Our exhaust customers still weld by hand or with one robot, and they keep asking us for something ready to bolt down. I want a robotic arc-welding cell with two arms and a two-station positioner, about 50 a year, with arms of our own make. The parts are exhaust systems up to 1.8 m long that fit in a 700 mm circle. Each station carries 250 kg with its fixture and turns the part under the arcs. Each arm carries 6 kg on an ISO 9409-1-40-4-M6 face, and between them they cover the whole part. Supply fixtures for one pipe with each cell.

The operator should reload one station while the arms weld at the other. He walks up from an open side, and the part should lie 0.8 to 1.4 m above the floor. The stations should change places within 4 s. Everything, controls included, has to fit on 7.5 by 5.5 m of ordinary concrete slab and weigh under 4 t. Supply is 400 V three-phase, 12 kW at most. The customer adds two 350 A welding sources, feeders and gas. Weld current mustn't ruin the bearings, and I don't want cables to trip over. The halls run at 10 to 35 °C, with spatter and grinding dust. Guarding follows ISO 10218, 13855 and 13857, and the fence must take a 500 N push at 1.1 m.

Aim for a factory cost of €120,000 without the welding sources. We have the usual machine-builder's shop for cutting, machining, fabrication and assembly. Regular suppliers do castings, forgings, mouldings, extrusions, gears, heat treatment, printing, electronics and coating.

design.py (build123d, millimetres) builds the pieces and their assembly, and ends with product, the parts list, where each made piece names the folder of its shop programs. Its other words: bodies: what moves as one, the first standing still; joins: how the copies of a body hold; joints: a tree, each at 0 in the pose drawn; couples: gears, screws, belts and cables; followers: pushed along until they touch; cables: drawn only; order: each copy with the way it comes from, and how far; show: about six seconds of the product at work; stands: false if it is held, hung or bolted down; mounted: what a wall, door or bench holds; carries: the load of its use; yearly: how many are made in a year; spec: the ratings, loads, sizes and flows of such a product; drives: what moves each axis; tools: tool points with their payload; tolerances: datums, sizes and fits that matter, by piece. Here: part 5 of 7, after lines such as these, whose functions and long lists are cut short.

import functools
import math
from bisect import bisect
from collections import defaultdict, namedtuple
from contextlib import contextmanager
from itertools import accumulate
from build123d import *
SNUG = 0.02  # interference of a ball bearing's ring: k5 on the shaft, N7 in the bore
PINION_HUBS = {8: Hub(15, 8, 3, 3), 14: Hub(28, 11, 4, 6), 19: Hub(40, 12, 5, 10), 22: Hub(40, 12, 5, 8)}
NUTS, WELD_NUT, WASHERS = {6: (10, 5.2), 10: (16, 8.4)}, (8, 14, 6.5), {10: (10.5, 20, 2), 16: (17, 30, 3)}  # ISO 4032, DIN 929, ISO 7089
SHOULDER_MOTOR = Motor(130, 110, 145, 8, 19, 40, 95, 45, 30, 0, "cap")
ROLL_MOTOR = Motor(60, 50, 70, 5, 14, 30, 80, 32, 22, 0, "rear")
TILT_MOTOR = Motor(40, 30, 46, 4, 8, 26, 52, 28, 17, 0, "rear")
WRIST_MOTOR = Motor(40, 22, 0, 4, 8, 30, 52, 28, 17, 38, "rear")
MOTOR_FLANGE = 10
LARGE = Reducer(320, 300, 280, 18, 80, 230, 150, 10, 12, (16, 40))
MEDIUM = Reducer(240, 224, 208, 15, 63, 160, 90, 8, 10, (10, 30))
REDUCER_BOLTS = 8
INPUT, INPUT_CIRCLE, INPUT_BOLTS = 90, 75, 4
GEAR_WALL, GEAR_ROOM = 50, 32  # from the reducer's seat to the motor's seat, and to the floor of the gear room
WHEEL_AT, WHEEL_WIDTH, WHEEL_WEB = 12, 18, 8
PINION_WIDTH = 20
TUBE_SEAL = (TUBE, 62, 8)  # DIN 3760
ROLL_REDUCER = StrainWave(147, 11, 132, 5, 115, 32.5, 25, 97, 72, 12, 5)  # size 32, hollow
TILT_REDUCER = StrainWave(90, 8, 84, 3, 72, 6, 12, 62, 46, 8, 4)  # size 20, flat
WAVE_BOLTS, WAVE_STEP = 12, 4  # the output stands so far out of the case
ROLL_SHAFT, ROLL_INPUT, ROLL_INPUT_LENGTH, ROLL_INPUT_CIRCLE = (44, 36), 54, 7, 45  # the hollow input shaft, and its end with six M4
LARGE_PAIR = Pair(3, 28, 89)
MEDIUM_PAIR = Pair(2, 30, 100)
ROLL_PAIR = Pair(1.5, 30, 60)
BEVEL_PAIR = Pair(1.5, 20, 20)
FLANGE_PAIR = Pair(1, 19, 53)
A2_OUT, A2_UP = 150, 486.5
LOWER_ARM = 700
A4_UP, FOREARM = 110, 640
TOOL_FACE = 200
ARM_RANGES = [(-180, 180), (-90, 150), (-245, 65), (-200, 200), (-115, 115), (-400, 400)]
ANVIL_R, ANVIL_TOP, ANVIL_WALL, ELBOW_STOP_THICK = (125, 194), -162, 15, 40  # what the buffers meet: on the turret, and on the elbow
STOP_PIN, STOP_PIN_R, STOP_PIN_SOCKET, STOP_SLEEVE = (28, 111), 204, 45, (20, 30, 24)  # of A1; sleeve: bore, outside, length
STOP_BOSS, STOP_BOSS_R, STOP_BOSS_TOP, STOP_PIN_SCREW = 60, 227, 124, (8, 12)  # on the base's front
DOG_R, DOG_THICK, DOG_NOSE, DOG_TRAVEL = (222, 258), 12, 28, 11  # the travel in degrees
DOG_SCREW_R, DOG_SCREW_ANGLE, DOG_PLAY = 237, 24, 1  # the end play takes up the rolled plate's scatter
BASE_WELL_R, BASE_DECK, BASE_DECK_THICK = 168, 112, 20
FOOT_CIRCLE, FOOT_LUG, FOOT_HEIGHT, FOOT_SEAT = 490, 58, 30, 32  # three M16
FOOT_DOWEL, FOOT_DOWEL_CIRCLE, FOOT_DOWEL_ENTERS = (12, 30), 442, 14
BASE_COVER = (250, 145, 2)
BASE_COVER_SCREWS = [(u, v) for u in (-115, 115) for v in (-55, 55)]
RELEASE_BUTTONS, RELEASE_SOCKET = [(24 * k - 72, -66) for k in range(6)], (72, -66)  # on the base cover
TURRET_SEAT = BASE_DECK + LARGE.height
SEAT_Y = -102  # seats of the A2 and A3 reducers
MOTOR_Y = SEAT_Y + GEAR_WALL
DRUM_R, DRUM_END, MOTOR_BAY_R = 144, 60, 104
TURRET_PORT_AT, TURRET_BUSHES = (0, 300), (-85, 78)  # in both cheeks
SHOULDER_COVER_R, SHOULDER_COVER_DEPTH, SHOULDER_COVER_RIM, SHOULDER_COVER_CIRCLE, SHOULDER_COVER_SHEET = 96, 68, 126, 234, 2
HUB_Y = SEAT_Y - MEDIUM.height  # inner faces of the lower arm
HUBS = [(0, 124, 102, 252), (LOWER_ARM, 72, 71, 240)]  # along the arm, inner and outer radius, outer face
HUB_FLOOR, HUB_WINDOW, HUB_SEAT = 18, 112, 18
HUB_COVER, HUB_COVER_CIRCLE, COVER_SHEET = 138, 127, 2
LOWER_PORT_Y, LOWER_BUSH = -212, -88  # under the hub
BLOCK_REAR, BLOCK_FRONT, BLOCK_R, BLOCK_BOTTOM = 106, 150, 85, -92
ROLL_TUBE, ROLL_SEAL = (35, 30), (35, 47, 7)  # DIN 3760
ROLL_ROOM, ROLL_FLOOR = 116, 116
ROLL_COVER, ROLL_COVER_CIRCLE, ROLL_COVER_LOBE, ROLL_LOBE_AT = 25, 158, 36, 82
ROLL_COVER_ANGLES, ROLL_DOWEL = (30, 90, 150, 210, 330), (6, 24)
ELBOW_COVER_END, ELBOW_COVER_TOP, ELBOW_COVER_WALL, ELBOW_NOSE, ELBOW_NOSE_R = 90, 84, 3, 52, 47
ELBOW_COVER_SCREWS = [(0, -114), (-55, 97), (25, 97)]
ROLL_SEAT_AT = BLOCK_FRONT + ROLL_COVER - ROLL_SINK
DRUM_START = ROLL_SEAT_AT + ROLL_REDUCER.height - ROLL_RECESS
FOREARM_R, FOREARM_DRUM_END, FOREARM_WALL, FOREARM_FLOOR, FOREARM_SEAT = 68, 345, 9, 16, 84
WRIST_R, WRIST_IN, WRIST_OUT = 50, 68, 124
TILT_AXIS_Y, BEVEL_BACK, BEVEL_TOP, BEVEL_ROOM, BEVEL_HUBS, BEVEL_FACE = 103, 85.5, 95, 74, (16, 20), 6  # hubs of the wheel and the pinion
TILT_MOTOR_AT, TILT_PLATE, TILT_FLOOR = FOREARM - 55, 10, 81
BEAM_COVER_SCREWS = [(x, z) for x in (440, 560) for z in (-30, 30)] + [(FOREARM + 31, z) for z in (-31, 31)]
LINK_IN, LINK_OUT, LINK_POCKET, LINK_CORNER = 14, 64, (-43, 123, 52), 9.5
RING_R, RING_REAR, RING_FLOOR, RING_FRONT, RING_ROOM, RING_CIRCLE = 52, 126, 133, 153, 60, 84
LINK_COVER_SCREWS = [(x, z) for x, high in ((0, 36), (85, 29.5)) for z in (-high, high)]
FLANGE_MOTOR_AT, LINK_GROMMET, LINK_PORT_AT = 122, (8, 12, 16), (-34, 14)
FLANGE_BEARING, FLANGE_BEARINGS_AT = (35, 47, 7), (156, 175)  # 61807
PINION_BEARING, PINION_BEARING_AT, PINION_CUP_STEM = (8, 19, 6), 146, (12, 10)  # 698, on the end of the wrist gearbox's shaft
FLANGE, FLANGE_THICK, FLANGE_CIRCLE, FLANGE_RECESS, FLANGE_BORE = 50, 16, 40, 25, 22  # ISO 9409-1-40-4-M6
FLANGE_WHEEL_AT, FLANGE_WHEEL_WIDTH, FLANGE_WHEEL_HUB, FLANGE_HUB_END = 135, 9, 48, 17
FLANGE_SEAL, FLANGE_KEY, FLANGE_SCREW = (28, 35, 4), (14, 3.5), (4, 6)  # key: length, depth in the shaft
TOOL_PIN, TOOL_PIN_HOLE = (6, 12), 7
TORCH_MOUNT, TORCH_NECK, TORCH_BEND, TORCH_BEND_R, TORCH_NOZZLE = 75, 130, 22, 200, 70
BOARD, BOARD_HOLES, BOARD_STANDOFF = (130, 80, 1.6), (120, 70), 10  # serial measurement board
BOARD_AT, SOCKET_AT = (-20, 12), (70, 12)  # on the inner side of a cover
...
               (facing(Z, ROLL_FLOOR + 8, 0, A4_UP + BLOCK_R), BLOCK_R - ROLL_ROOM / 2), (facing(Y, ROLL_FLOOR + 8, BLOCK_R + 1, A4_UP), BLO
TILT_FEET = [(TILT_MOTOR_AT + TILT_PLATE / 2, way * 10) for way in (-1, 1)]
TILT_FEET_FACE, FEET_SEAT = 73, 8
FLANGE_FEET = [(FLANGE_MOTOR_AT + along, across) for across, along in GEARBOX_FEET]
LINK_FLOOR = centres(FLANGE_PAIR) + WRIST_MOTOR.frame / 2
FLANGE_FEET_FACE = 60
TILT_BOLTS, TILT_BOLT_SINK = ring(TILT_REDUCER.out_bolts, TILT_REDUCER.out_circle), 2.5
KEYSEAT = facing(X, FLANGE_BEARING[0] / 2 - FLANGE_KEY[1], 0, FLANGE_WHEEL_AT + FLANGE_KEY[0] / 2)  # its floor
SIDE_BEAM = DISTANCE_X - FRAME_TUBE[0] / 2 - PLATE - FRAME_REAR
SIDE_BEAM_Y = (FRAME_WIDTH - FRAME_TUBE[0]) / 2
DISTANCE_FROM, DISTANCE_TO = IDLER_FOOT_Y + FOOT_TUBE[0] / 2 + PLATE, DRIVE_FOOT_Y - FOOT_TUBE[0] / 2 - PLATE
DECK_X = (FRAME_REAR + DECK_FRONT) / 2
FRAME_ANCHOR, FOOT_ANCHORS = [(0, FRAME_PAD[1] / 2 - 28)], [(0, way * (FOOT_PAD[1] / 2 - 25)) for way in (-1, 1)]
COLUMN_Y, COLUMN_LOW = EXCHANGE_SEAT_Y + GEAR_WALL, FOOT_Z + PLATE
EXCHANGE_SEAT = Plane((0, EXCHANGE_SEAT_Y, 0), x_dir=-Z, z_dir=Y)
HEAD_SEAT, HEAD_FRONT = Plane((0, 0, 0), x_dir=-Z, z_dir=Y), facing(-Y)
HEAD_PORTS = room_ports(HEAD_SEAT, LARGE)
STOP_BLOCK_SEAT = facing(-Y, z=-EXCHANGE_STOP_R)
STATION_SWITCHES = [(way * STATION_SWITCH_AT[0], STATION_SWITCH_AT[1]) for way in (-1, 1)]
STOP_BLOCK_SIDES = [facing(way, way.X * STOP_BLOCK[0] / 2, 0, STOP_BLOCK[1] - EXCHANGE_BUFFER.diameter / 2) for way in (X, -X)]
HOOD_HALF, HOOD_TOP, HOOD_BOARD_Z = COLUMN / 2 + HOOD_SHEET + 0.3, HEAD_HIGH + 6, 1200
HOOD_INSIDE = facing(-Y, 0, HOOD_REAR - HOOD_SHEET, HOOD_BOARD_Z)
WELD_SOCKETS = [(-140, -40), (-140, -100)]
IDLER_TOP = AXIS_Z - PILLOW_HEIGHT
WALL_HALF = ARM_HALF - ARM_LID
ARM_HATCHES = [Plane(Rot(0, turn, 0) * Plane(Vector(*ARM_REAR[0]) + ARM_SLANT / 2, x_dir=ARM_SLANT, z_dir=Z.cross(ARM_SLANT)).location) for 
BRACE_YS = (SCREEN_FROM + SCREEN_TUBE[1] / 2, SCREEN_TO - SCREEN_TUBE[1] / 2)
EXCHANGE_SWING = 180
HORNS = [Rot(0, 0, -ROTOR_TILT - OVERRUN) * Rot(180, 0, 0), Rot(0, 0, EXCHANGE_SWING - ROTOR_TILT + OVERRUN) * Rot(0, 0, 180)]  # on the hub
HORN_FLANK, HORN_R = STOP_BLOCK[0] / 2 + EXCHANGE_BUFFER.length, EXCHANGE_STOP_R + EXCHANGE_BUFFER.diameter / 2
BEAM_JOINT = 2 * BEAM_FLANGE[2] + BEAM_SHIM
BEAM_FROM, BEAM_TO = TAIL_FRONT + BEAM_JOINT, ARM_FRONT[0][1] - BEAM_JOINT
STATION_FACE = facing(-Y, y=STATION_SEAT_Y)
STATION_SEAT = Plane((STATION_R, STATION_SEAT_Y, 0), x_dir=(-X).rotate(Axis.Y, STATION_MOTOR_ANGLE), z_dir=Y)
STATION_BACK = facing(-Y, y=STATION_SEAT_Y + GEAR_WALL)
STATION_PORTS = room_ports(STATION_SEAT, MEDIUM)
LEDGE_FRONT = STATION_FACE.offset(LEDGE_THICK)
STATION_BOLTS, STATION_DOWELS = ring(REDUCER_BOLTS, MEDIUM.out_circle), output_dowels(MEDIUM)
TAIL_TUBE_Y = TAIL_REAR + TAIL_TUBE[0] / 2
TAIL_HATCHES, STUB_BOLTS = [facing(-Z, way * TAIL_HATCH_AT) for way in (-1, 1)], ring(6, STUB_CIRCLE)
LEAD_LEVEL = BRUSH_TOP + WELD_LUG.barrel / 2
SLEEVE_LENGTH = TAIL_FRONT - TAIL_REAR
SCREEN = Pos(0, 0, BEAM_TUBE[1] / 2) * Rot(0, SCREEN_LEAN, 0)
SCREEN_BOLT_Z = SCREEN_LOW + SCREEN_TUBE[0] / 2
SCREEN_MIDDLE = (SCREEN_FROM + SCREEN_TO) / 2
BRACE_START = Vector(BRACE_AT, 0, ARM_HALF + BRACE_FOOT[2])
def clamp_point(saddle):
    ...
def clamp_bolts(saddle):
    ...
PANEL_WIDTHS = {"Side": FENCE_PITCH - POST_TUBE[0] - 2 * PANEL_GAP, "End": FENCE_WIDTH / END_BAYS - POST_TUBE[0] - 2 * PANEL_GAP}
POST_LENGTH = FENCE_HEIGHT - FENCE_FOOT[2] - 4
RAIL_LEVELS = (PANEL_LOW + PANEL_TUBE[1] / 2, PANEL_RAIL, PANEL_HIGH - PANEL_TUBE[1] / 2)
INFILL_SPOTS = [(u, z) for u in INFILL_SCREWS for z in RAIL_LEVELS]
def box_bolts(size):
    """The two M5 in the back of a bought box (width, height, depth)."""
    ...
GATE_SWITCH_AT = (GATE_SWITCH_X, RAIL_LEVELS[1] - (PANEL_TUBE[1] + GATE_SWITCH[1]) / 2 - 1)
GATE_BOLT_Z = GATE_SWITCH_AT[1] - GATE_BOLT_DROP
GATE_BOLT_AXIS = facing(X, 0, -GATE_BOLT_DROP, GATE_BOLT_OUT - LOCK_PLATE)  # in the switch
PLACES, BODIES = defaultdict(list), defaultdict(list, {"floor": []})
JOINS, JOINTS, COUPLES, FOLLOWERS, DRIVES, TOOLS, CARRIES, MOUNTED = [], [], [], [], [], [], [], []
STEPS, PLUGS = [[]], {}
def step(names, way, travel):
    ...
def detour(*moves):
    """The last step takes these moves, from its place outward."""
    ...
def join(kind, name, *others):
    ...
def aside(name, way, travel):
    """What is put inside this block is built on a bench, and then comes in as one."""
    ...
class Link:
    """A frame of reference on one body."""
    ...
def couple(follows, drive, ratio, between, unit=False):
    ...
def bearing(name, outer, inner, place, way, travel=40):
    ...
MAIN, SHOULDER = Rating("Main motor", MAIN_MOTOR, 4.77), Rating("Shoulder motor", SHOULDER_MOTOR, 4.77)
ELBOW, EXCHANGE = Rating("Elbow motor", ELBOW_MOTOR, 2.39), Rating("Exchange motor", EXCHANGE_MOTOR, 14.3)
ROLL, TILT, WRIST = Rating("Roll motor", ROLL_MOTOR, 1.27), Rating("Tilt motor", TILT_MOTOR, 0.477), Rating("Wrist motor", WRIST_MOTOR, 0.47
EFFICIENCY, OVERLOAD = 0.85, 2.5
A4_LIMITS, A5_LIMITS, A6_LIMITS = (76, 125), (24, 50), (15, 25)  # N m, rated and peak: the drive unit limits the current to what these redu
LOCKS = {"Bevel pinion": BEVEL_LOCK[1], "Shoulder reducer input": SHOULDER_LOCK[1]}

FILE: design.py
def servo(joint, rating, mount, pinion, pinion_place, ratio, speed, gearbox=1, spin=0, socket=0, limits=(math.inf, math.inf)):
    """A motor with its pinion, on the bench. The mount's normal is the way its shaft points; spin turns the shaft into mesh, socket turns the brake and the end cap."""
    PLUGS[joint] = mount.at(Rot(0, 0, socket)).at(motor_socket(rating.motor))
    rotor = mount.at(Rot(0, 0, spin), f"{joint} rotor")
    shaft = mount.at(Rot(0, 0, spin), f"{joint} pinion") if gearbox > 1 else rotor
    parts = [mount.add(f"{rating.name} stator"), rotor.add(f"{rating.name} rotor"), *(mount.add(f"{rating.name} {part}", Rot(0, 0, socket)) for part in ("brake", "resolver"))]
    mount.hinge(rotor.body, rotor)
    if gearbox > 1:
        parts += [mount.add(f"{rating.name} gearbox"), shaft.add(f"{rating.name} gearbox output")]
        mount.hinge(shaft.body, shaft)
        couple(rotor.body, shaft.body, gearbox, [parts[1], parts[-1]], unit=True)
    step(parts, mount.way(-Z), 50)
    gear = shaft.put(pinion, pinion_place, travel=50)
    hub = PINION_HUBS[rating.motor.shaft]
    shaft.at(pinion_place).screws("Set", hub.screw, hub.screw_length, hub_screw(shaft_radius(rating.motor) + hub.screw_length, LOCKS.get(pinion, -hub.length / 2)), [(0, 0)])
    torque = rating.torque * ratio * gearbox * EFFICIENCY
    DRIVES.append({"joint": joint, "by": parts[:2], "rated": round(min(torque, limits[0])), "peak": round(min(torque * OVERLOAD, limits[1])), "speed": speed, "brake": True})
    return gear


def meshed(pair, toward, wheel_angle):
    """How far a pinion is turned to mesh: toward is the angle at which it meets the wheel, wheel_angle that of the mesh from the wheel's first tooth."""
    return toward + (180 + wheel_angle * pair.wheel) / pair.pinion


def case_screws(housing, reducer, stop=False, beside=None):
    """A reducer's case is screwed to its seat; at the elbow, longer screws hold the stop with it."""
    face, held = facing(-Z, z=-reducer.flange), ELBOW_STOP_ANGLES * stop
    spots = {angle: polar(reducer.circle / 2, -angle) for angle in CASE_ANGLES}
    housing.screws("Cap", reducer.bolt, 35 if reducer is LARGE else 30, face, [spot for angle, spot in spots.items() if angle not in held], beside and 120, beside)
    if stop:
        housing.put("Elbow stop", Pos(0, 0, -reducer.flange - ELBOW_STOP_THICK), -Z, 60)
        housing.screws("Cap", reducer.bolt, 30 + ELBOW_STOP_THICK, face.offset(ELBOW_STOP_THICK), [spots[angle] for angle in held])


def output_pins(driven, reducer, holder, kind="Diamond pin"):
    """The pins are pressed into the driven piece on the bench, and their heads slide into the output: no press force passes the reducer's bearings."""
    return driven.dowels(reducer.dowel, Plane.XY.offset(-reducer.height), output_dowels(reducer), reducer.dowel[1] / 2, holder, kind)


def hollow_reducer(joint, size, housing, driven, ratio, case_turns=True, beside=None, stop=False):
    """Seal, reducer and spur wheel go into a gear room; housing and driven are that room's frame on the two bodies."""
    reducer, wheel_body = {"Large": LARGE, "Medium": MEDIUM}[size], housing.at(Location(), f"{joint} wheel")
    piece = f"{size} reducer" if ratio != EXCHANGE_RATIO else "Exchange reducer"
    seal = housing.put("Tube seal", facing(-Z, z=GEAR_ROOM + TUBE_SEAL[2]).location, -Z)  # its lip looks at the grease
    with aside(f"{joint} reducer", housing.way(-Z), 90):
        parts = [housing.add(f"{piece} case"), driven.add(f"{piece} output"), wheel_body.add(f"{piece} input")]
        step(parts, housing.way(), 50)
        wheel = wheel_body.put(f"{size} wheel", Pos(0, 0, WHEEL_AT))
        wheel_body.screws("Cap", 6, 20, Plane.XY.offset(WHEEL_AT + WHEEL_WEB), ring(INPUT_BOLTS, INPUT_CIRCLE))
    case_screws(housing, reducer, stop, beside)
    housing.hinge(wheel_body.body, wheel_body)
    couple(wheel_body.body, joint, ratio, [parts[2], parts[0 if case_turns else 1]], unit=True)
    return seal, wheel


def wave_reducer(joint, name, case, driven, ratio):
    """A strain wave reducer on its seat; case and driven are that seat's frame on the two bodies. Gives the frame of its input."""
    shaft = case.at(Location(), f"{joint} wheel")
    parts = [case.add(f"{name} reducer case"), driven.add(f"{name} reducer output"), shaft.add(f"{name} reducer input")]
    step(parts, case.way(), 60)
    case.hinge(shaft.body, shaft)
    couple(shaft.body, joint, ratio, [parts[2], parts[1]], unit=True)
    return shaft


def pinion_motor(joint, rating, housing, pair, pinion, wheel, ratio, speed, socket=180):
    """The motor of a hollow reducer goes into the gear room from the far side."""
    mount = housing.at(facing(-Z, centres(pair), 0, GEAR_WALL))
    with aside(f"{joint} motor", housing.way(), 70):
        gear = servo(joint, rating, mount, pinion, Pos(0, 0, GEAR_WALL - WHEEL_AT - PINION_WIDTH + 1), ratio * pair.wheel / pair.pinion, speed, spin=meshed(pair, 180, 0), socket=socket)
    mount.screws("Cap", rating.motor.bolt, 20, facing(-Z, z=-MOTOR_FLANGE), ring(4, rating.motor.circle))
    couple(f"{joint} rotor", f"{joint} wheel", pair.wheel / pair.pinion, [gear, wheel])


def electrics_on(name, sheet):
    """A measurement board on four standoffs and a harness connector, on the inner side of a sheet."""
    spots, face, connector = corners(*BOARD_HOLES), sheet.at(Pos(*BOARD_AT)), sheet.at(Pos(*SOCKET_AT))
    face.each("Standoff", Plane.XY, spots, 20)
    face.screws("Button", 3, 6, facing(-Z, z=-COVER_SHEET), spots)
    face.put("Measurement board", Pos(0, 0, BOARD_STANDOFF))
    face.screws("Button", 3, 6, Plane.XY.offset(BOARD_STANDOFF + BOARD[2]), spots)
    connector.put("Harness connector")
    connector.screws("Button", 5, 12, facing(-Z, z=-COVER_SHEET), SOCKET_BOLTS)
    PLUGS[f"{name} board"], PLUGS[f"{name} connector"] = face.at(Pos(0, 0, BOARD_STANDOFF + BOARD[2])), connector.at(Pos(0, 0, SOCKET[2]))


A1_RATIO, A2_RATIO, MEDIUM_RATIO, ROLL_RATIO, TILT_RATIO, WRIST_RATIO, EXCHANGE_RATIO = 35, 160, 33, 50, 80, 25, 60
ARM_SPEEDS = [150, 160, 170, 320, 400, 460]
ARM_PAYLOAD = 6
Arm = namedtuple("Arm", "base turret lower elbow forearm wrist flange")


def arm_links(side, foot, pose):
    """The frames of an arm's seven links, and the six axes between them."""
    offsets = [Pos(0, 0, TURRET_SEAT), Pos(A2_OUT, 0, A2_UP), Pos(0, 0, LOWER_ARM), Pos(0, 0, A4_UP), Pos(FOREARM, 0, 0), Location()]
    seats = [Location(), Pos(0, SEAT_Y, 0), Pos(0, SEAT_Y, 0), Pos(ROLL_SEAT_AT, 0, 0), Pos(0, TILT_SEAT_Y, 0), Pos(FLANGE_BEARINGS_AT[1], 0, 0)]
    links = [foot]
    for k, (name, offset, pivot, axis, angle, (low, high)) in enumerate(zip(Arm._fields[1:], offsets, seats, (Z, Y, Y, X, Y, X), pose, ARM_RANGES)):
        link = links[-1].at((offset if k else Location()) * Rot(*(axis * angle)), f"{side} {name}")
        links[-1].at(offset * pivot).hinge(f"{side} A{k + 1}", link, axis, [low - angle, high - angle])
        links.append(link)
    return Arm(*links)

def build_wrist(side, arm, pose):
    wrist, flange, joint, along = arm.wrist, arm.flange.at(facing(X)), f"{side} A6", facing(X)
    link = wrist.put("Wrist link", way=-Y, travel=20)
    wrist.screws("Button", TILT_REDUCER.out_bolt, 12, facing(-Y, y=LINK_FLOOR + TILT_BOLT_SINK), TILT_BOLTS, 70)
    mount = wrist.at(Plane((FLANGE_MOTOR_AT, centres(FLANGE_PAIR), 0), x_dir=Z, z_dir=X))
    with aside(f"{joint} motor", wrist.way(-Y), 80):
        pinion = servo(joint, WRIST, mount, "Flange pinion", Pos(0, 0, FLANGE_WHEEL_AT - 1 - FLANGE_MOTOR_AT), FLANGE_PAIR.wheel / FLANGE_PAIR.pinion, ARM_SPEEDS[5], WRIST_RATIO, meshed(FLANGE_PAIR, 90, -pose[5]), limits=A6_LIMITS)
    detour(wrist.way(-X) * (FLANGE_MOTOR_AT + WRIST_MOTOR.reach + 0.5 - LINK_POCKET[1]), wrist.way(-Y) * 70)
    wrist.screws("Button", 4, 10, facing(Y, y=FLANGE_FEET_FACE), FLANGE_FEET)
    join("press", link, wrist.put("Flange seal", along.location * Pos(0, 0, RING_FLOOR - FLANGE_SEAL[2]), X, 40))
    with aside(f"{joint} nose", wrist.way(X), 50):
        nose = wrist.put("Wrist nose", along.location)
        # the front inner ring stands on the anvil while the flange is pressed in; the rear bearing is then pressed on both its rings at once
        rear, front = (along.location * Pos(0, 0, at) for at in FLANGE_BEARINGS_AT)
        rings = [bearing("Flange bearing", wrist, arm.flange, front, X)]
        shaft = flange.put("Tool flange")
        rings.append(bearing("Flange bearing", wrist, arm.flange, rear, -X, 50))
        flange.each("Flange key", KEYSEAT, [(0, 0)], 20)
        outboard = along.location * Pos(centres(FLANGE_PAIR), 0, 0)
        cup = wrist.put("Pinion cup", outboard, -X, 30)
        join("press", cup, nose, bearing("Pinion bearing", wrist, wrist.at(Location(), f"{joint} pinion"), outboard * Pos(0, 0, PINION_BEARING_AT), -X)[0])
        hub = flange.at(Pos(0, 0, FLANGE_WHEEL_AT))
        wheel = hub.put("Flange wheel", way=-Z)
        hub.screws("Set", *FLANGE_SCREW, hub_screw((FLANGE_BEARING[0] + SNUG) / 2 + FLANGE_SCREW[1], FLANGE_LOCK), [(0, 0)])
        flange.dowels(TOOL_PIN, Plane.XY.offset(TOOL_FACE), [(FLANGE_CIRCLE / 2, 0)], TOOL_PIN[1] / 2, shaft)
    wrist.screws("Cap", 4, 30, facing(X, RING_FRONT + 22), ring(4, RING_CIRCLE))
    cover = wrist.put("Wrist cover", facing(-Y, y=LINK_IN).location, -Y)
    join("snap", wrist.put("Wrist grommet", facing(Y, LINK_PORT_AT[0], LINK_IN - COVER_SHEET, LINK_PORT_AT[1]).location, -Y, 20), cover)
    wrist.screws("Button", 3, 8, facing(-Y, y=LINK_IN - COVER_SHEET), LINK_COVER_SCREWS)
    join("press", nose, *(outer for outer, _ in rings))
    join("press", shaft, wheel, *(inner for _, inner in rings))
    couple(f"{joint} pinion", joint, -FLANGE_PAIR.wheel / FLANGE_PAIR.pinion, [pinion, wheel])


def build_forearm(side, arm, pose):
    """The motor lies along the forearm, and turns the A5 reducer through a pair of mitre gears."""
    forearm, joint, size = arm.forearm, f"{side} A5", TILT_REDUCER
    housing, case = forearm.put("Forearm"), forearm.at(facing(-Y, FOREARM, TILT_SEAT_Y))
    shaft = wave_reducer(joint, "Tilt", case, arm.wrist.at(facing(-Y, y=TILT_SEAT_Y)), TILT_RATIO)
    case.screws("Cap", size.bolt, 16, Plane.XY.offset(size.flange), ring(WAVE_BOLTS, size.circle))
    apex = shaft.at(facing(-Z, z=TILT_SEAT_Y - TILT_AXIS_Y))
    wheel, top = apex.put("Bevel wheel", travel=50), Plane.XY.offset(BEVEL_TOP - TILT_AXIS_Y)
    apex.each("Bevel washer", top, [(0, 0)], 40)
    apex.screws("Button", 4, 8, top.offset(BEVEL_WASHER[2]), [(0, 0)], 45)
    mount = forearm.at(Plane((TILT_MOTOR_AT, TILT_AXIS_Y, 0), x_dir=-Z, z_dir=X))
    with aside(f"{joint} motor", forearm.way(Y), 60):
        forearm.put("Tilt motor plate", facing(Y, TILT_MOTOR_AT, TILT_AXIS_Y).location)
        pinion = servo(joint, TILT, mount, "Bevel pinion", Pos(0, 0, FOREARM - TILT_MOTOR_AT), TILT_RATIO * BEVEL_PAIR.wheel / BEVEL_PAIR.pinion, ARM_SPEEDS[4], spin=meshed(BEVEL_PAIR, -90, 180), limits=A5_LIMITS)
        mount.screws("Cap", TILT_MOTOR.bolt, 16, facing(-Z, z=-MOTOR_FLANGE), ring(4, TILT_MOTOR.circle))
    forearm.screws("Cap", 4, 16, facing(-Y, y=TILT_FEET_FACE), TILT_FEET)
    forearm.put("Forearm cover", facing(Y, y=WRIST_OUT).location, Y)
    forearm.screws("Button", 3, 8, facing(Y, y=WRIST_OUT + COVER_SHEET), BEAM_COVER_SCREWS)
    couple(f"{joint} rotor", shaft.body, BEVEL_PAIR.wheel / BEVEL_PAIR.pinion, [pinion, wheel])
    build_wrist(side, arm, pose)
    join("press", housing, forearm.put("Roll tube", facing(X).location, -X, 30))


def build_elbow(side, arm, pose):
    """The elbow with its two drives, and the forearm on it."""
    elbow, forearm, joint, size = arm.elbow, arm.forearm, f"{side} A4", ROLL_REDUCER
    housing, axis = elbow.put("Elbow"), elbow.at(Pos(0, 0, A4_UP))
    seal, wheel = hollow_reducer(f"{side} A3", "Medium", elbow.at(A3_SEAT), arm.lower.at(Pos(0, 0, LOWER_ARM)).at(A3_SEAT), MEDIUM_RATIO, stop=True)
    join("press", housing, seal, axis.put("Roll seal", facing(X, ROLL_FLOOR - ROLL_SEAL[2]).location, X, 60))
    elbow.dowels(ROLL_DOWEL, ROLL_FACE, ROLL_DOWELS, 11, housing)
    with aside(f"{joint} cover", elbow.way(X), 50):
        elbow.put("Roll cover", ROLL_FACE.location)
        case = axis.at(facing(X, ROLL_SEAT_AT))
        shaft = wave_reducer(joint, "Roll", case, forearm.at(facing(X, ROLL_SEAT_AT)), -ROLL_RATIO)
        case.screws("Cap", size.bolt, 25, Plane.XY.offset(size.flange), ring(WAVE_BOLTS, size.circle))
        roll_wheel = shaft.put("Roll wheel", Pos(0, 0, ROLL_WHEEL_AT - ROLL_SEAT_AT), -Z, 30)
        shaft.screws("Cap", 4, 10, facing(-Z, z=ROLL_WHEEL_AT - ROLL_SEAT_AT), ring(6, ROLL_INPUT_CIRCLE))
    elbow.screws("Cap", 5, 35, ROLL_FACE.offset(ROLL_COVER), ROLL_COVER_SCREWS)
    with aside(f"{side} forearm", elbow.way(X), 110):
        build_forearm(side, arm, pose)
    forearm.screws("Cap", size.out_bolt, 20, facing(X, DRUM_START + FOREARM_FLOOR), ring(size.out_bolts, size.out_circle), FOREARM_DRUM_END - DRUM_START + 30, forearm.way(-Y) * 200)
    mount = elbow.at(flipped(ROLL_MOTOR_SEAT))
    with aside(f"{joint} motor", elbow.way(-X), 50):
        pinion = servo(joint, ROLL, mount, "Roll pinion", Pos(0, 0, ROLL_WHEEL_AT - 1 - BLOCK_REAR), ROLL_RATIO * ROLL_PAIR.wheel / ROLL_PAIR.pinion, ARM_SPEEDS[3], spin=meshed(ROLL_PAIR, 90, -90), limits=A4_LIMITS)
    elbow.screws("Cap", ROLL_MOTOR.bolt, 20, ROLL_MOTOR_SEAT.offset(MOTOR_FLANGE), ring(4, ROLL_MOTOR.circle))
    pinion_motor(f"{side} A3", ELBOW, elbow.at(A3_SEAT), MEDIUM_PAIR, "Medium pinion", wheel, MEDIUM_RATIO, ARM_SPEEDS[2])
    elbow.plugs(ELBOW_PORTS)
    hood = elbow.put("Elbow cover", way=Y, travel=200)
    elbow.screws("Cap", 5, 12, facing(Y, y=MOTOR_Y + 4), [(x, -z) for x, z in ELBOW_COVER_SCREWS])
    join("snap", elbow.put("Hose bush", facing(X, ELBOW_NOSE, 0, A4_UP).location, -X, 20), hood)
    couple(f"{joint} rotor", shaft.body, -ROLL_PAIR.wheel / ROLL_PAIR.pinion, [pinion, roll_wheel])


def build_stop_dog(side, turret):
    under = turret.at(Pos(0, 0, TURRET_SEAT - DOG_THICK - DOG_PLAY))
    dog = under.at(Location(), f"{side} stop dog")
    name = dog.put("Stop dog", way=-Z, travel=30)
    under.each("Shoulder screw", facing(-Z), DOG_BOLTS, 50)
    under.hinge(dog.body, dog, Z, [-DOG_TRAVEL, DOG_TRAVEL])
    return dog.body, name


def build_stop_pin(side, base):
    """It is drawn and renewed with the turret in place."""
    foot = base.at(STOP_PIN_SEAT.offset(-STOP_PIN_SOCKET))
    with aside(f"{side} stop pin", Z, 50):
        pin, sleeve = foot.put("Stop pin"), foot.put("Stop sleeve", Pos(0, 0, STOP_PIN[1] - STOP_SLEEVE[2]), travel=40)
        join("glue", pin, sleeve)
    detour(Z * (STOP_PIN_SOCKET + 5), base.way(X) * 150)
    base.screws("Set", *STOP_PIN_SCREW, STOP_PIN_LOCK, [(0, 0)])
    return sleeve


def build_arm(side, foot, pose):
    arm = arm_links(side, foot, pose)
    base, turret, lower = arm[:3]
    with aside(f"{side} base", Z, 60):
        housing = turret.put("Turret")
        seal, wheel = hollow_reducer(f"{side} A1", "Large", turret.at(A1_SEAT), base.at(A1_SEAT), A1_RATIO)
        join("press", housing, seal, *(turret.put("Port bush", facing(way, TURRET_PORT_AT[0], y, TURRET_PORT_AT[1]).location, way, 100) for way, y in zip((-Y, Y), TURRET_BUSHES)))
        swing, dog = build_stop_dog(side, turret)
        with aside(f"{side} base casting", -Z, 100):
            output_pins(base.at(A1_SEAT), LARGE, base.put("Base"))
        base.screws("Cap", LARGE.out_bolt, 40, facing(-Z, z=BASE_DECK - BASE_DECK_THICK), ring(REDUCER_BOLTS, LARGE.out_circle))
        FOLLOWERS.append({"joint": swing, "between": [dog, build_stop_pin(side, base)], "pushed": True})
        pinion_motor(f"{side} A1", MAIN, turret.at(A1_SEAT), LARGE_PAIR, "Turret pinion", wheel, A1_RATIO, ARM_SPEEDS[0], socket=90)
        with aside(f"{side} base cover", base.way(-X), 60):
            base.put("Base cover", BASE_BACK.location)
            base.each("Release button", BASE_BACK.offset(BASE_COVER[2]), RELEASE_BUTTONS, 30)
            base.each("Release socket", BASE_BACK.offset(BASE_COVER[2]), [RELEASE_SOCKET], 30)
            base.each("Release nut", flipped(BASE_BACK), [(u, -v) for u, v in (*RELEASE_BUTTONS, RELEASE_SOCKET)], 30)
            electrics_on(side, base.at(flipped(BASE_BACK)))
        base.screws("Button", 5, 12, BASE_BACK.offset(BASE_COVER[2]), BASE_COVER_SCREWS)
    base.screws_round("Cap", 16, 55, Plane.XY.offset(FOOT_HEIGHT), FOOT_BOLTS)

    joint, shoulder = f"{side} A2", turret.at(A2_SEAT)
    parts = [shoulder.add("Shoulder reducer case"), lower.add("Shoulder reducer output", facing(Y, y=SEAT_Y).location)]
    step(parts, turret.way(-Y), 90)
    case_screws(shoulder, MEDIUM)
    turret.plugs(TURRET_PORTS)
    mount = shoulder.at(facing(-Z, z=GEAR_WALL))
    with aside(f"{joint} motor", turret.way(Y), 120):
        gear = servo(joint, SHOULDER, mount, "Shoulder reducer input", facing(-Z, z=GEAR_WALL).location, A2_RATIO, ARM_SPEEDS[1], socket=-90)
    couple(f"{joint} rotor", joint, -A2_RATIO, [gear, parts[1]], unit=True)
    mount.screws("Cap", SHOULDER_MOTOR.bolt, 20, facing(-Z, z=-MOTOR_FLANGE), ring(4, SHOULDER_MOTOR.circle))
    end = shoulder.at(Pos(0, 0, DRUM_END - SEAT_Y))
    end.put("Shoulder cover", travel=200)
    end.screws("Button", 5, 10, Plane.XY.offset(SHOULDER_COVER_SHEET), ring(4, SHOULDER_COVER_CIRCLE))

    with aside(f"{side} lower arm", lower.way(-Y), 90):
        housing = lower.put("Lower arm")
        for along, *_ in HUBS:
            output_pins(lower.at(facing(Y, y=SEAT_Y, z=along)), MEDIUM, housing)
        join("press", housing, lower.put("Port bush", facing(-Z, y=LOWER_PORT_Y, z=LOWER_BUSH).location, -Z, 45))
        for name, (stop, along) in ARM_STOPS.items():
            for way in (X, -X):
                lower.each(f"{name} buffer", facing(way, way.X * stop.lug / 2, stop.y, along), [(0, 0)], 30)
    for k, (along, _, _, face) in enumerate(HUBS):
        if k:
            with aside(f"{side} elbow", lower.way(Y), 80):
                build_elbow(side, arm, pose)
        lower.screws("Cap", MEDIUM.out_bolt, 35, facing(-Y, y=HUB_Y - HUB_FLOOR, z=along), ring(REDUCER_BOLTS, MEDIUM.out_circle))
        lower.put("Hub cover", facing(-Y, y=-face, z=along).location, -Y)
        lower.screws("Button", 4, 8, facing(-Y, y=-face - COVER_SHEET, z=along), ring(4, HUB_COVER_CIRCLE))

    tool = arm.flange.at(facing(X, TOOL_FACE))
    step([tool.add("Torch mount"), tool.add("Torch neck")], tool.way(), 20)
    detour(tool.way() * 10, arm.wrist.way(Z) * 300)
    tool.screws_round("Cap", 6, 20, Plane.XY.offset(12), ring(4, FLANGE_CIRCLE), TORCH_MOUNT + 12)
    TOOLS.append({"on": f"Tool flange-{len(PLACES['Tool flange'])}", "at": tool.point(z=60), "payload_kg": ARM_PAYLOAD})
    return arm


# ---------------------------------------------------------------- the cell
FLOOR = Link("floor")


def lying(way, x=0, y=0, z=0, up=Z):
    """The place of a hollow section that runs that way from a point, its height along up."""
    return Plane((x, y, z), x_dir=up.cross(way), z_dir=way).location


def anchors(link, d, spots):
    MOUNTED.extend(link.each(f"Anchor M{d}", Plane.XY.offset(PLATE), spots, 50))


def build_foot(y, inward):
    """A cross beam on two pads, at one end of the positioner."""
    level = PLATE + FOOT_TUBE[1] / 2
    beam = FLOOR.put("Foot beam", lying(X, FOOT_FROM, y, level))
    pads = [Pos(x, y + inward * FOOT_PAD[2], 0) for x in FOOT_PADS]
    parts = [FLOOR.put("Foot pad", place, -Z) for place in pads]
    MOUNTED.extend(parts)
    join("weld", beam, *parts, *(FLOOR.put("Foot cap", lying(way, x, y, level), way) for way, x in ((-X, FOOT_FROM), (X, FOOT_TO))))
    return beam, pads


def build_columns():
    level, column = PLATE + FRAME_TUBE[1] / 2, FLOOR.at(Pos(AXIS_X, COLUMN_Y, 0))
    with aside("drive column", Z, 50):
        foot, pads = build_foot(DRIVE_FOOT_Y, -1)
        join("weld", foot, FLOOR.put("Cable duct", lying(Y, DISTANCE_X, DRIVE_FOOT_Y + FOOT_TUBE[0] / 2, level), Y))
        low, shell = column.put("Column plate", Pos(0, 0, FOOT_Z)), column.put("Column", Pos(0, 0, COLUMN_LOW))
        back = column.put("Column back", facing(-Y, 0, COLUMN_DEPTH, COLUMN_LOW).location, Y)
        join("weld", low, foot, shell)
        join("weld", shell, back, column.put("Column plate", Pos(0, 0, COLUMN_TOP - PLATE)))
    with aside("idler column", Z, 50):
        foot, more = build_foot(IDLER_FOOT_Y, 1)
        post = FLOOR.put("Idler column", Pos(AXIS_X, IDLER_FOOT_Y, FOOT_Z))
        join("weld", post, foot, FLOOR.put("Idler cap", Pos(AXIS_X, IDLER_FOOT_Y, IDLER_TOP - IDLER_CAP[2])))
    ends = [facing(-Y, DISTANCE_X, DISTANCE_FROM, level), facing(Y, DISTANCE_X, DISTANCE_TO, level)]
    with aside("distance beam", Z, 200):
        join("weld", FLOOR.put("Distance beam", lying(Y, DISTANCE_X, DISTANCE_FROM, level)), *(FLOOR.put("Splice plate", end.location, end.z_dir) for end in ends))
    for end in ends:
        FLOOR.screws("Cap", SPLICE_BOLT, 20, flipped(end), SPLICE_BOLTS)
    for place in pads + more:
        anchors(FLOOR.at(place), 16, FOOT_ANCHORS)


def build_pedestal(side, y):
    frame, level = FLOOR.at(Pos(0, y, 0)), PLATE + FRAME_TUBE[1] / 2
    pads, ends = [], [facing(X, FRAME_REAR + SIDE_BEAM, way * SIDE_BEAM_Y, level) for way in (-1, 1)]
    with aside(f"{side} floor frame", Z, 200):
        crosses = [frame.put("Cross beam", lying(Y, x, FRAME_TUBE[0] / 2 - SIDE_BEAM_Y, level)) for x in (FRAME_REAR + FRAME_TUBE[0] / 2, DECK_FRONT - FRAME_TUBE[0] / 2)]
        beams = []
        for way, end in zip((-1, 1), ends):
            beams.append(frame.put("Side beam", lying(X, FRAME_REAR, way * SIDE_BEAM_Y, level, Z * -way), Y * way))
            pads += [Pos(x, way * (SIDE_BEAM_Y + (FRAME_PAD[1] - FRAME_TUBE[0]) / 2), 0) * Rot(0, 0, 90 - 90 * way) for x in FRAME_PADS]
            feet = [frame.put("Frame pad", place, -Z) for place in pads[-2:]]
            MOUNTED.extend(feet)
            join("weld", beams[-1], *crosses, *feet, frame.put("Splice plate", end.location, X), frame.put("Frame cap", lying(-X, FRAME_REAR, way * SIDE_BEAM_Y, level), -X))
        join("weld", frame.put("Deck", Pos(DECK_X, 0, DECK_Z)), *beams)
        join("snap", frame.put("Beam grommet", facing(-Y, CABLE_WAY_X, FRAME_TUBE[0] / 2 - SIDE_BEAM_Y, level).location, Y, 30), beams[0])
    for end in ends:
        frame.screws("Cap", SPLICE_BOLT, 20, flipped(end), SPLICE_BOLTS)
    for place in pads:
        anchors(frame.at(place), 16, FRAME_ANCHOR)
    pedestal = frame.at(Pos(PEDESTAL_X, 0, DECK_Z + PLATE))
    with aside(f"{side} pedestal", Z, 50):
        foot = pedestal.put("Pedestal foot")
        halves = [pedestal.put("Pedestal half", Pos(-10, 0, PEDESTAL_FOOT) * Rot(0, 0, angle)) for angle in (0, 180)]
        join("weld", foot, *halves)
        join("weld", halves[0], halves[1])
        top = frame.put("Pedestal top", Pos(PEDESTAL_X, 0, ARM_Z - PEDESTAL_TOP))
        join("weld", top, *halves)
    pedestal.screws("Cap", 12, 35, Plane.XY.offset(PEDESTAL_FOOT), PEDESTAL_BOLTS)
    frame.dowels(FOOT_DOWEL, facing(Z, ARM_X, 0, ARM_Z), FOOT_DOWELS, FOOT_DOWEL[1] - FOOT_DOWEL_ENTERS, top)


STATION_LOAD, STATION_SPEED, EXCHANGE_SPEED = 250, 180, 60  # at 90 P1 would stop too late for the light curtain's distance
HOME = (0, -45, 20, 0, 70, 0)  # the arms withdraw before the stations change places
ARMS_CLEAR = {f"{side} A{k + 1}": home - angle for side, pose in ARM_POSES.items() for k, (home, angle) in enumerate(zip(HOME, pose))}
AXLE = FLOOR.at(Pos(AXIS_X, 0, AXIS_Z))
ROTOR = AXLE.at(Rot(0, ROTOR_TILT, 0), "rotor")
ENDS = {joint: ROTOR.at(Rot(0, turn, 0)) for joint, turn in (("P2", 0), ("P3", 180))}
STATIONS = {joint: end.at(Pos(STATION_R, 0, 0) * Rot(0, FIXTURE_ANGLES[joint], 0), f"{joint} station") for joint, end in ENDS.items()}


def build_exchange_drive():
    with aside("head plate", -Y, 80):
        head = AXLE.put("Head plate", Pos(0, EXCHANGE_SEAT_Y, 0), -Y)
        FLOOR.dowels(HEAD_DOWEL, facing(Y, AXIS_X, COLUMN_Y), [(u, -z) for u, z in HEAD_DOWELS], HEAD_DOWEL[1] - HEAD_DOWEL_ENTERS, head)
    FLOOR.screws("Cap", 12, 65, facing(-Y, AXIS_X, EXCHANGE_SEAT_Y), HEAD_BOLTS)
    seal, wheel = hollow_reducer("P1", "Large", AXLE.at(EXCHANGE_SEAT), ROTOR.at(facing(Y, y=EXCHANGE_SEAT_Y)), EXCHANGE_RATIO, case_turns=False, beside=Z * 500)
    join("press", seal, head)
    case = AXLE.at(Pos(0, EXCHANGE_SEAT_Y, 0))
    sole = case.at(STOP_BLOCK_SEAT)
    sole.dowels(STOP_BLOCK_DOWEL, Plane.XY, STOP_BLOCK_DOWELS, STOP_BLOCK_DOWEL[1] / 2, head)
    sole.put("Exchange stop", travel=40)
    sole.screws("Cap", 16, 75, facing(-Z, z=-GEAR_WALL), STOP_BLOCK_BOLTS)
    for face in STOP_BLOCK_SIDES:
        sole.each("Exchange buffer", face, [(0, 0)], 40)
    for spot in STATION_SWITCHES:
        box_on(case.at(HEAD_FRONT).at(Pos(*spot)), [("Station switch", Location())], STATION_SWITCH_BOLTS, GEAR_WALL)
    case.plugs(HEAD_PORTS)
    pinion_motor("P1", EXCHANGE, AXLE.at(EXCHANGE_SEAT), LARGE_PAIR, "Exchange pinion", wheel, EXCHANGE_RATIO, EXCHANGE_SPEED)
    AXLE.at(EXCHANGE_SEAT).hinge("P1", ROTOR, Z, [-EXCHANGE_SWING - 2, 2], after=ARMS_CLEAR)
    hood = FLOOR.at(Pos(AXIS_X, 0, 0))
    with aside("column hood", Y, 500):
        join("weld", hood.put("Column hood"), *(hood.put("Hood side", facing(X, x).location, X * math.copysign(1, x), 20) for x in (-HOOD_HALF, HOOD_HALF - HOOD_SHEET)))
        electrics_on("positioner", hood.at(HOOD_INSIDE))
        hood.each("Weld socket", flipped(HOOD_INSIDE, -HOOD_SHEET), [(u, -v) for u, v in WELD_SOCKETS], 40)
        hood.each("Panel nut", HOOD_INSIDE, WELD_SOCKETS, 40)
    for way in (X, -X):
        hood.screws("Button", 6, 12, Plane((way.X * HOOD_HALF, EXCHANGE_SEAT_Y + GEAR_WALL / 2, 0), x_dir=Z, z_dir=way), [(z, 0) for z in HOOD_SCREW_LEVELS])
        window = hood.at(facing(way, way.X * HOOD_HALF, *HOOD_HATCH_AT))
        window.put("Hood hatch", travel=15)
        window.each("Tapping screw 4.8x13", Plane.XY.offset(HOOD_SHEET), corners(*HOOD_HATCH_SCREWS), 25)

def build_drive_cross_arm():
    with aside("drive cross-arm", -Y, 80):
        low = ENDS["P3"].put("Cross-arm lid", Pos(0, 0, WALL_HALF))
        walls = [ROTOR.put("Cross-arm front"), ROTOR.put("Cross-arm rear")]
        ends = [end.put("Cross-arm end", facing(X, ARM_END - ARM_END_PLATE).location, X) for end in ENDS.values()]
        for lid in (low, ROTOR.put("Cross-arm lid", Pos(0, 0, WALL_HALF))):
            join("weld", lid, *walls, *ends)
        join("weld", walls[0], ROTOR.put("Beam seat", facing(-Y, y=ARM_FRONT[0][1]).location, -Y))
        rear = ROTOR.at(facing(Y, y=ARM_REAR[0][1]))
        hub = rear.put("Hub plate")
        on_horn = lambda horn: Pos(0, 0, HUB_PLATE_THICK + STRIKER / 2) * horn * facing(Y, HORN_FLANK + STRIKER / 2, -HORN_R).location
        join("weld", hub, walls[1], *(rear.put("Striker", on_horn(horn)) for horn in HORNS))
        for end, plate_name in zip(ENDS.values(), ends):
            join("weld", end.put("Station ledge", way=X), plate_name)
        output_pins(ROTOR.at(facing(Y, y=EXCHANGE_SEAT_Y)), LARGE, hub)
        for joint, end in ENDS.items():
            station = STATIONS[joint]
            with aside(f"{joint} case", Y, 40):
                case = end.put("Station case")
                end.dowels(LEDGE_DOWEL, STATION_FACE, LEDGE_DOWELS, LEDGE_DOWEL[1] / 2, case)
            end.screws("Cap", 16, 75, LEDGE_FRONT, LEDGE_BOLTS)
            seal, wheel = hollow_reducer(joint, "Medium", end.at(STATION_SEAT), station.at(facing(Y, y=STATION_SEAT_Y)), MEDIUM_RATIO, case_turns=False)
            join("press", seal, case)
            pinion_motor(joint, MAIN, end.at(STATION_SEAT), MEDIUM_PAIR, "Medium pinion", wheel, MEDIUM_RATIO, STATION_SPEED)
            end.plugs(STATION_PORTS)
            end.at(STATION_SEAT).hinge(joint, station, Z, [-360, 360])
            end.put("Station hood", way=Y, travel=270)
            end.screws("Cap", 5, 12, flipped(STATION_BACK, -HOOD_LUG), [(x, -z) for x, z in HOOD_SCREWS])
            back = facing(-Y, y=FACE_Y + FACEPLATE_THICK)
            with aside(f"{joint} faceplate", -Y, 30):
                disc = station.put("Faceplate", back.location, -Y)
                insulator = station.put("Station insulator", back.offset(-INSULATOR).location, Y, 30)
                join("press", insulator, *output_pins(station.at(facing(Y, y=STATION_SEAT_Y)), MEDIUM, disc, "Insulating pin"))
            faceplate_screws(station, back, insulated=True)
        for face in ARM_HATCHES:
            hatch(ROTOR.at(face))
    ROTOR.screws("Cap", LARGE.out_bolt, 40, facing(-Y, y=ARM_REAR[0][1]), ring(REDUCER_BOLTS, LARGE.out_circle), 600, Z * 400)


def hatch(face):
    face.put("Hatch", travel=15)
    face.screws("Button", 5, 10, Plane.XY.offset(COVER_SHEET), corners(*HATCH_SCREWS))


def faceplate_screws(station, back, insulated=False):
    floor = back.offset(FACEPLATE_THICK - FACEPLATE_SINK[1])
    if insulated:
        station.each("Bolt sleeve", floor, STATION_BOLTS, 40)
        floor = floor.offset(BOLT_SLEEVE[3])
    station.each("Washer M10", floor, STATION_BOLTS, 30)
    station.screws("Cap", MEDIUM.out_bolt, 35 if insulated else 30, floor.offset(WASHERS[10][2]), STATION_BOLTS)


def bolt_beam(face, flange):
    """A flange of the centre beam is screwed through its shim to its seat, and then dowelled."""
    ROTOR.screws("Cap", 16, BEAM_JOINT, face, BEAM_BOLTS, beside=ROTOR.way() * 400)
    ROTOR.dowels(BEAM_DOWEL, face, BEAM_DOWELS, BEAM_DOWEL[1], flange, beside=ROTOR.way() * 400)


def build_beam():
    flanges = [facing(-Y, y=BEAM_FROM), facing(Y, y=BEAM_TO)]
    with aside("centre beam", -Y, 30):
        beam = ROTOR.put("Centre beam", lying(Y, y=BEAM_FROM))
        plates = [ROTOR.put("Beam flange", face.location, face.z_dir) for face in flanges]
        join("weld", beam, *plates)
        join("weld", beam, *(end.put(piece, Pos(0, y, 0)) for end in ENDS.values() for piece in ("Open bracket", "Closed bracket") for y in BRACKETS))
        for face in flanges:
            ROTOR.put("Beam shim", face.offset(BEAM_FLANGE[2]).location, face.z_dir)
    bolt_beam(flipped(flanges[1]), plates[1])
    return flipped(flanges[0]), plates[0]


def build_tail(joint, end):
    """A tail shaft in its cartridge, on one self-aligning bearing that is insulated and free along the axis."""
    station, rear = STATIONS[joint], facing(Y, y=TAIL_REAR)
    case, axis = end.at(Pos(STATION_R, 0, 0)).at(rear), station.at(rear)
    with aside(f"{joint} cartridge", case.way(-Z), 180):
        sleeve, liner = case.put("Tail sleeve"), case.put("Tail bush", way=-Z)
        join("press", sleeve, liner, case.put("Tail guide", Pos(0, 0, SLEEVE_LENGTH - TAIL_GUIDE[1])))
    case.screws("Cap", 6, 20, facing(-Z, z=-SLEEVE_RIM), ring(4, SLEEVE_CIRCLE))
    shaft = axis.put("Tail shaft", travel=200)
    join("press", shaft, bearing("Tail bearing", case, axis, Pos(0, 0, TAIL_BEARING_AT), -Z, 60)[1])
    axis.each("Tail washer", facing(-Z, z=TAIL_BEARING_AT), [(0, 0)], 40)
    axis.screws("Cap", 10, 20, facing(-Z, z=TAIL_BEARING_AT - TAIL_WASHER[1]), [(0, 0)], 50)
    join("press", liner, case.put("Tail plug", Pos(0, 0, -SLEEVE_RIM), -Z, 20))
    back = Plane((0, TAIL_FACE_Y - FACEPLATE_THICK, 0), x_dir=-X, z_dir=Y)
    station.put("Faceplate", back.location, Y, 20)
    faceplate_screws(station, back)


def build_brush(side, end_plate):
    """Side is the frame of a cross-arm's end, or that frame turned over."""
    top = side.at(Pos(STATION_R, 0, 0))
    top.put("Brush")
    top.put("Brush spring", Pos(0, 0, BRUSH_SHOULDER))
    top.put("Brush holder")
    top.screws("Cap", 5, 14, Plane.XY.offset(TAIL_TUBE[1] / 2 + BRUSH_RIM[1]), BRUSH_SCREWS)
    top.put("Weld lug", Pos(0, 0, BRUSH_TOP), travel=20)
    top.screws("Cap", 6, 12, Plane.XY.offset(BRUSH_TOP + WELD_LUG.sheet), [(0, 0)])
    join("snap", side.put("Lead grommet", facing(-X, TAIL_END, 0, LEAD_LEVEL).location, X, 30), end_plate)


def build_tail_cross_arm(face, flange):
    with aside("tail cross-arm", Z, 60):
        front = ROTOR.put("Tail front", facing(-Y, y=TAIL_FRONT).location)
        strips = [[end.put(piece, way=-Y) for end in ENDS.values()] for piece in ("Tail front strip", "Tail strip")]
        plates = [end.put("Tail end", facing(X, TAIL_END - ARM_LID).location, X) for end in ENDS.values()]
        rear = ROTOR.put("Tail rear", facing(Y, y=TAIL_REAR).location, -Y)
        for wall, pair in zip((front, rear), strips):
            join("weld", wall, *pair, *plates)
        join("weld", front, ROTOR.put("Beam seat", facing(Y, y=TAIL_FRONT).location, Y))
        for end, plate_name in zip(ENDS.values(), plates):
            join("weld", end.put("Tail tube", lying(X, TAIL_END, TAIL_TUBE_Y), X), plate_name, end.put("Tail cap", lying(X, TAIL_TIP, TAIL_TUBE_Y), X))
        stub_seat = facing(-Y, y=TAIL_REAR + STUB_SINK)
        stub = ROTOR.put("Idler stub", stub_seat.location, -Y)
        ROTOR.screws("Cap", 12, 35, stub_seat.offset(STUB_THICK), STUB_BOLTS)
        for window in TAIL_HATCHES:
            hatch(ROTOR.at(facing(Y, y=TAIL_REAR)).at(window))
        for (joint, end), plate_name in zip(ENDS.items(), plates):
            build_tail(joint, end)
            for turn in (0, 180):
                build_brush(end.at(Pos(0, BRUSH_Y, 0) * Rot(turn, 0, 0)), plate_name)
        block = [AXLE.add("Pillow block", Pos(0, IDLER_FOOT_Y, 0)), ROTOR.add("Pillow block ring", Pos(0, IDLER_FOOT_Y, 0))]
        step(block, -Y, 100)
        join("press", stub, block[1])  # slid on and locked by the ring's two set screws
    bolt_beam(face, flange)
    foot = Plane((AXIS_X, IDLER_FOOT_Y, IDLER_TOP + 25))
    FLOOR.each("Washer M16", foot, PILLOW_BOLTS)
    FLOOR.screws("Cap", 16, 50, foot.offset(WASHERS[16][2]), PILLOW_BOLTS)


def build_screen(joint, end):
    screen, half = end.at(SCREEN), SCREEN_TUBE[0] / 2
    with aside(f"{joint} screen", screen.way(X) * 0.05 + screen.way(), 120):
        low = screen.put("Screen bottom rail", Plane((0, SCREEN_FROM, SCREEN_LOW + half), x_dir=X, z_dir=Y).location)
        uprights = [screen.put("Screen upright", Pos(0, y, SCREEN_LOW + 2 * half) * Rot(0, 0, 180)) for y in (*BRACE_YS, SCREEN_MIDDLE)]
        high = screen.put("Screen top rail", lying(Y, 0, SCREEN_FROM, SCREEN_HIGH - half))
        sheets = [screen.put(f"Screen {which} sheet", facing(X, half).location, X) for which in ("near", "far")]
        for rail in (low, high):
            join("weld", rail, *uprights, *sheets)
        for y, upright in zip(BRACE_YS, uprights):
            brace = end.put("Brace", Pos(BRACE_START + Y * y) * Rot(0, 90 - BRACE_ANGLE, 0), Y * math.copysign(1, y))
            join("weld", brace, upright, end.put("Brace foot", Pos(0, y, ARM_HALF), -Z))
    STEPS[-1][-1]["from"] = list(screen.way())
    spots = [(y, SCREEN_BOLT_Z) for y in BRACKETS]
    screen.screws("Cap", 10, 65, facing(X, half + SCREEN_SHEET + BRACKET[1]), spots)
    screen.each("Nut M10", facing(-X, -half - BRACKET[1]), [(y, -z) for y, z in spots], 30)
    end.screws("Cap", 8, 16, Plane.XY.offset(ARM_HALF + BRACE_FOOT[2]), [(BRACE_SCREW, y) for y in BRACE_YS])


def build_fixture(joint, station):
    faces = [facing(-Y, y=FACE_Y), facing(-Y, y=TAIL_FACE_Y + PLATE)]
    with aside(f"{joint} fixture", ENDS[joint].way(X), 450):
        bar = station.put("Fixture bar", lying(Y, 0, TAIL_FACE_Y + PLATE, BAR_AT))
        ends = [station.put("Bar end", face.location, way) for face, way in zip(faces, (Y, -Y))]
        plates = [(f"{name} saddle", saddle.y) for name, saddle in SADDLES.items()] + [("Flange locator", y) for y in (LOCATOR.y + PLATE, LOCATOR.y - INLET_FLANGE - FLANGE_PLAY)]
        twin_y, (tie_x, tie_z) = SADDLES["Outlet"].y + OUTLET_SPACING, SADDLE_TIE_AT
        saddles = [station.put(piece, facing(-Y, y=y).location, -Z, 120) for piece, y in [("Outlet saddle", twin_y), *plates]]
        join("weld", bar, *ends, *saddles)
        join("weld", station.put("Saddle tie", facing(-X, tie_x, twin_y - (OUTLET_SPACING + PLATE) / 2, tie_z).location, -X), saddles[0], saddles[len(SADDLES)])
        join("weld", station.put("Saddle rib", Pos(-BAR_TUBE[0] / 2, twin_y, SADDLE_RIB_AT), -X), saddles[0], bar)
    above = station.way() * math.copysign(450, station.way().Z)
    for face, way, end in zip((faces[0].offset(PLATE), flipped(faces[1])), (1, -1), ends):
        station.screws("Cap", 12, 35, face, [(x, way * z) for x, z in BAR_BOLTS], beside=above)
        station.dowels(BAR_DOWEL, face, [(x, way * z) for x, z in BAR_DOWELS], BAR_DOWEL[1], end, beside=above)
    station.put("Exhaust", way=-Z, travel=100)
    for name, saddle in SADDLES.items():
        x, z = clamp_point(saddle)
        base = station.at(Plane((x, saddle.y - PLATE - CLAMP_THICK / 2, z), x_dir=X * saddle.clamp, z_dir=-Y * saddle.clamp))
        lever = base.at(Location(), f"{joint} {name.lower()} clamp")
        parts = [base.add("Clamp base"), lever.add("Clamp lever")]
        step(parts, station.way(-Z), 40)
        base.at(Pos(CLAMP_REACH, CLAMP_PIVOT, 0)).hinge(lever.body, lever, Z, [0, 90], holds_by=parts)
        station.screws("Cap", 8, 25, facing(-Y, y=saddle.y - PLATE - CLAMP_THICK), clamp_bolts(saddle))
    CARRIES.append({"on": [bar], "newtons": round(STATION_LOAD * 9.81, -1)})
    TOOLS.append({"on": bar, "at": station.point(y=CELL_Y), "payload_kg": STATION_LOAD})


GATE_BAY = int((GATE_SWITCH_X + FENCE_BAYS * FENCE_PITCH / 2) // FENCE_PITCH)
GATE = FLOOR.at(Pos((GATE_BAY + 1 - FENCE_BAYS / 2) * FENCE_PITCH, -FENCE_WIDTH / 2, 0), "gate")  # its origin is the hinge post's
GATE_PIVOTS = [Pos(-(POST_TUBE[0] + PANEL_GAP) / 2, -(POST_TUBE[1] + GATE_HINGE[0]) / 2, z) * Rot(0, 0, -90) for z in GATE_HINGE_LEVELS]


def build_post(place, corner, piece="Post", pivots=()):
    """A post in its foot; the fence's outside is the place's -y, and at a corner also its -x."""
    post, number, level = FLOOR.at(place), len(PLACES["Post socket"]) + 1, FENCE_FOOT[2] + SOCKET_HEIGHT - 30
    with aside(f"fence foot {number}", Z, 30):
        foot, socket = post.put("Corner foot" if corner else "Fence foot"), post.put("Post socket", Pos(0, 0, FENCE_FOOT[2]))
        join("weld", socket, foot, post.put("Weld nut", facing(Y, 0, SOCKET_TUBE[1] / 2, level).location, Y, 20))
        for angle in (0, 180) * corner:
            join("weld", post.put("Gusset", Rot(0, 0, angle) * facing(-Y, SOCKET_TUBE[0] / 2, GUSSET[2] / 2, FENCE_FOOT[2]).location), foot, socket)
    MOUNTED.append(foot)
    anchors(post, 12, ring(4, 2 * FENCE_ANCHOR, 0) if corner else ring(2, 2 * FENCE_ANCHOR))
    with aside(f"post {number}", Z, 130):
        upright = post.put(piece, Pos(0, 0, FENCE_FOOT[2]))
        join("weld", upright, *(post.put("Gate hinge pin", pivot, -Y, 20) for pivot in pivots))
        join("press", post.put("Post plug", Pos(0, 0, FENCE_FOOT[2] + POST_LENGTH), travel=30), upright)  # the plug's ribs are left undrawn
    post.screws("Set", 8, 12, facing(Y, 0, POST_TUBE[1] / 2 + 12, level), [(0, 0)])


def weld_frame(panel, kind, upright):
    half = (PANEL_WIDTHS[kind] - PANEL_TUBE[0]) / 2
    rails = [panel.add(f"{kind} rail", lying(X, PANEL_TUBE[0] / 2 - half, 0, z)) for z in RAIL_LEVELS]
    step(rails, Z, 30)
    uprights = [panel.put(upright, Pos(way * half, 0, PANEL_LOW), X * way, 20) for way in (-1, 1)]
    for name in uprights:
        join("weld", name, *rails)
    return *uprights, rails[1]


def glaze(panel, infill, frame):
    join("glue", panel.put(f"{infill} infill", facing(-Y, y=PANEL_TUBE[1] / 2 + INFILL).location, Y, 20), *frame)  # by structural glazing tape, whose thickness is left undrawn
    panel.each("Tapping screw 6.3x16", facing(Y, y=PANEL_TUBE[1] / 2 + INFILL), [(u, -z) for u, z in INFILL_SPOTS], 25)


PANEL_MIDDLE = (PANEL_TUBE[1] - POST_TUBE[1]) / 2


def build_run(start, bays, pitch, kind, infills, gate=None):
    """Straps and panels of one straight run: x runs along it from its first post, and -y is its outside."""
    run, fixed, half = FLOOR.at(start), [k for k in range(bays) if k != gate], (PANEL_WIDTHS[kind] - PANEL_TUBE[0]) / 2
    for k in range(bays + 1):
        face = run.at(facing(-Y, k * pitch, -POST_TUBE[1] / 2))
        step([face.add("Long strap" if k in fixed and k - 1 in fixed else "Short strap", Pos(0, z, 0) * Rot(0, 0, 180 * (k not in fixed))) for z in STRAP_LEVELS], face.way(), 20)
        face.each("Tapping screw 6.3x16", Plane.XY.offset(STRAP[1]), [(u, z) for z in STRAP_LEVELS for u, _ in STRAP_SCREWS], 25)
    for k in fixed:
        panel = run.at(Pos((k + 0.5) * pitch, PANEL_MIDDLE, 0))
        with aside(f"panel {len(PLACES['Panel upright']) // 2 + 1}", run.way(Y), 50):
            glaze(panel, infills.get(k, kind), weld_frame(panel, kind, "Panel upright"))
        panel.screws("Button", 6, 8, facing(Y, y=PANEL_TUBE[2] - PANEL_TUBE[1] / 2), [(way * half, -z) for way in (-1, 1) for z in STRAP_LEVELS], 45)


def build_gate():
    """The service gate to the arms. It opens outward, once its switch or the escape release has drawn the bolt."""
    leaf = GATE.at(Pos(-FENCE_PITCH / 2, PANEL_MIDDLE, 0))
    with aside("gate", Z, 60):
        frame = weld_frame(leaf, "Side", "Gate upright")
        join("weld", frame[0], leaf.put("Gate stop", facing(-Y, (PANEL_TUBE[0] - PANEL_WIDTHS["Side"]) / 2, -PANEL_TUBE[1] / 2, RAIL_LEVELS[1]).location, -Y, 20))
        join("weld", frame[1], *(GATE.put("Gate hinge socket", pivot, -Y, 20) for pivot in GATE_PIVOTS))
        join("weld", leaf.put("Lock plate", facing(-Y, y=PANEL_TUBE[1] / 2).location, Y, 20), frame[0], frame[2])
        glaze(leaf, "Gate", frame)
    detour(Z * 60, -Y * 150)
    latch = FLOOR.at(facing(-Y, GATE.point()[0] - FENCE_PITCH, -(FENCE_WIDTH + POST_TUBE[1]) / 2, GATE_BOLT_Z))
    latch.put("Gate actuator", travel=40)
    latch.screws("Cap", 5, 12, facing(-Z, z=-POST_TUBE[2]), ACTUATOR_BOLTS, POST_TUBE[1] + 20)
    switch = Link("gate", facing(-Y, GATE_SWITCH_AT[0], -INFILL_Y - LOCK_PLATE, GATE_SWITCH_AT[1]).location)
    bolt = switch.at(Location(), "gate bolt")
    parts = [switch.add("Gate switch"), bolt.add("Gate bolt")]
    step(parts, -Y, 40)
    detour(X * 70, -Y * 60)
    switch.screws("Button", 5, 16, facing(-Z, z=-LOCK_PLATE), box_bolts(GATE_SWITCH))
    inside = switch.at(facing(-Z, z=-LOCK_PLATE - INFILL))
    step([inside.add("Escape release"), inside.add("Escape knob", Pos(0, 0, ESCAPE_BOX[2]))], inside.way(), 40)
    inside.screws("Cap", 5, 55, Plane.XY.offset(ESCAPE_BOX[2]), ESCAPE_BOLTS)
    switch.at(GATE_BOLT_AXIS).hinge(bolt.body, bolt, Z, [0, GATE_BOLT_STROKE], type="slide", holds_by=parts)
    Link("floor", GATE.frame).at(GATE_PIVOTS[0]).hinge("gate", GATE, Z, [0, 90], holds_by="hand", after={bolt.body: GATE_BOLT_STROKE})


def build_fence():
    left, near = -FENCE_BAYS * FENCE_PITCH / 2, -FENCE_WIDTH / 2
    for k in range(FENCE_BAYS + 1):
        build_post(Pos(left + k * FENCE_PITCH, near, 0), k == 0, "Latch post" if k == GATE_BAY else "Post", GATE_PIVOTS * (k == GATE_BAY + 1))
        build_post(Pos(left + k * FENCE_PITCH, -near, 0) * Rot(0, 0, 180 if k else -90), k == 0)
    for k in range(1, END_BAYS):
        build_post(Pos(left, near + k * FENCE_WIDTH / END_BAYS, 0) * Rot(0, 0, -90), False)
    bay = lambda x: int((x - left) // FENCE_PITCH)
    build_run(Pos(left, near, 0), FENCE_BAYS, FENCE_PITCH, "Side", {bay(JUNCTION_AT[0]): "Junction"}, GATE_BAY)
    build_run(Pos(-left, -near, 0) * Rot(0, 0, 180), FENCE_BAYS, FENCE_PITCH, "Side", {bay(-RESET_BOX_AT[0]): "Reset"})
    build_run(Pos(left, -near, 0) * Rot(0, 0, -90), END_BAYS, FENCE_WIDTH / END_BAYS, "End", {})
    build_gate()
    for y, first in ((-near - POST_TUBE[1] / 2, -1), (near - POST_TUBE[1] / 2, 0)):
        for k in range(first, FENCE_BAYS // 2):
            face = FLOOR.at(facing(-Y, k * FENCE_PITCH, y))
            face.put("Cable tray", travel=40)
            face.each("Tapping screw 6.3x16", Plane.XY.offset(TRAY[1]), TRAY_SCREWS, 25)


INFILL_Y = FENCE_WIDTH / 2 + POST_TUBE[1] / 2 - PANEL_TUBE[1]  # the sheets' outer faces


def box_on(face, pieces, bolts, through):
    """A bought unit on a face, screwed from behind."""
    step([face.add(piece, place) for piece, place in pieces], face.way(), 40)
    face.screws(*(("Button", 5, 16) if through < 10 else ("Cap", 5, through + 10)), facing(-Z, z=-through), [(u, -v) for u, v in bolts])
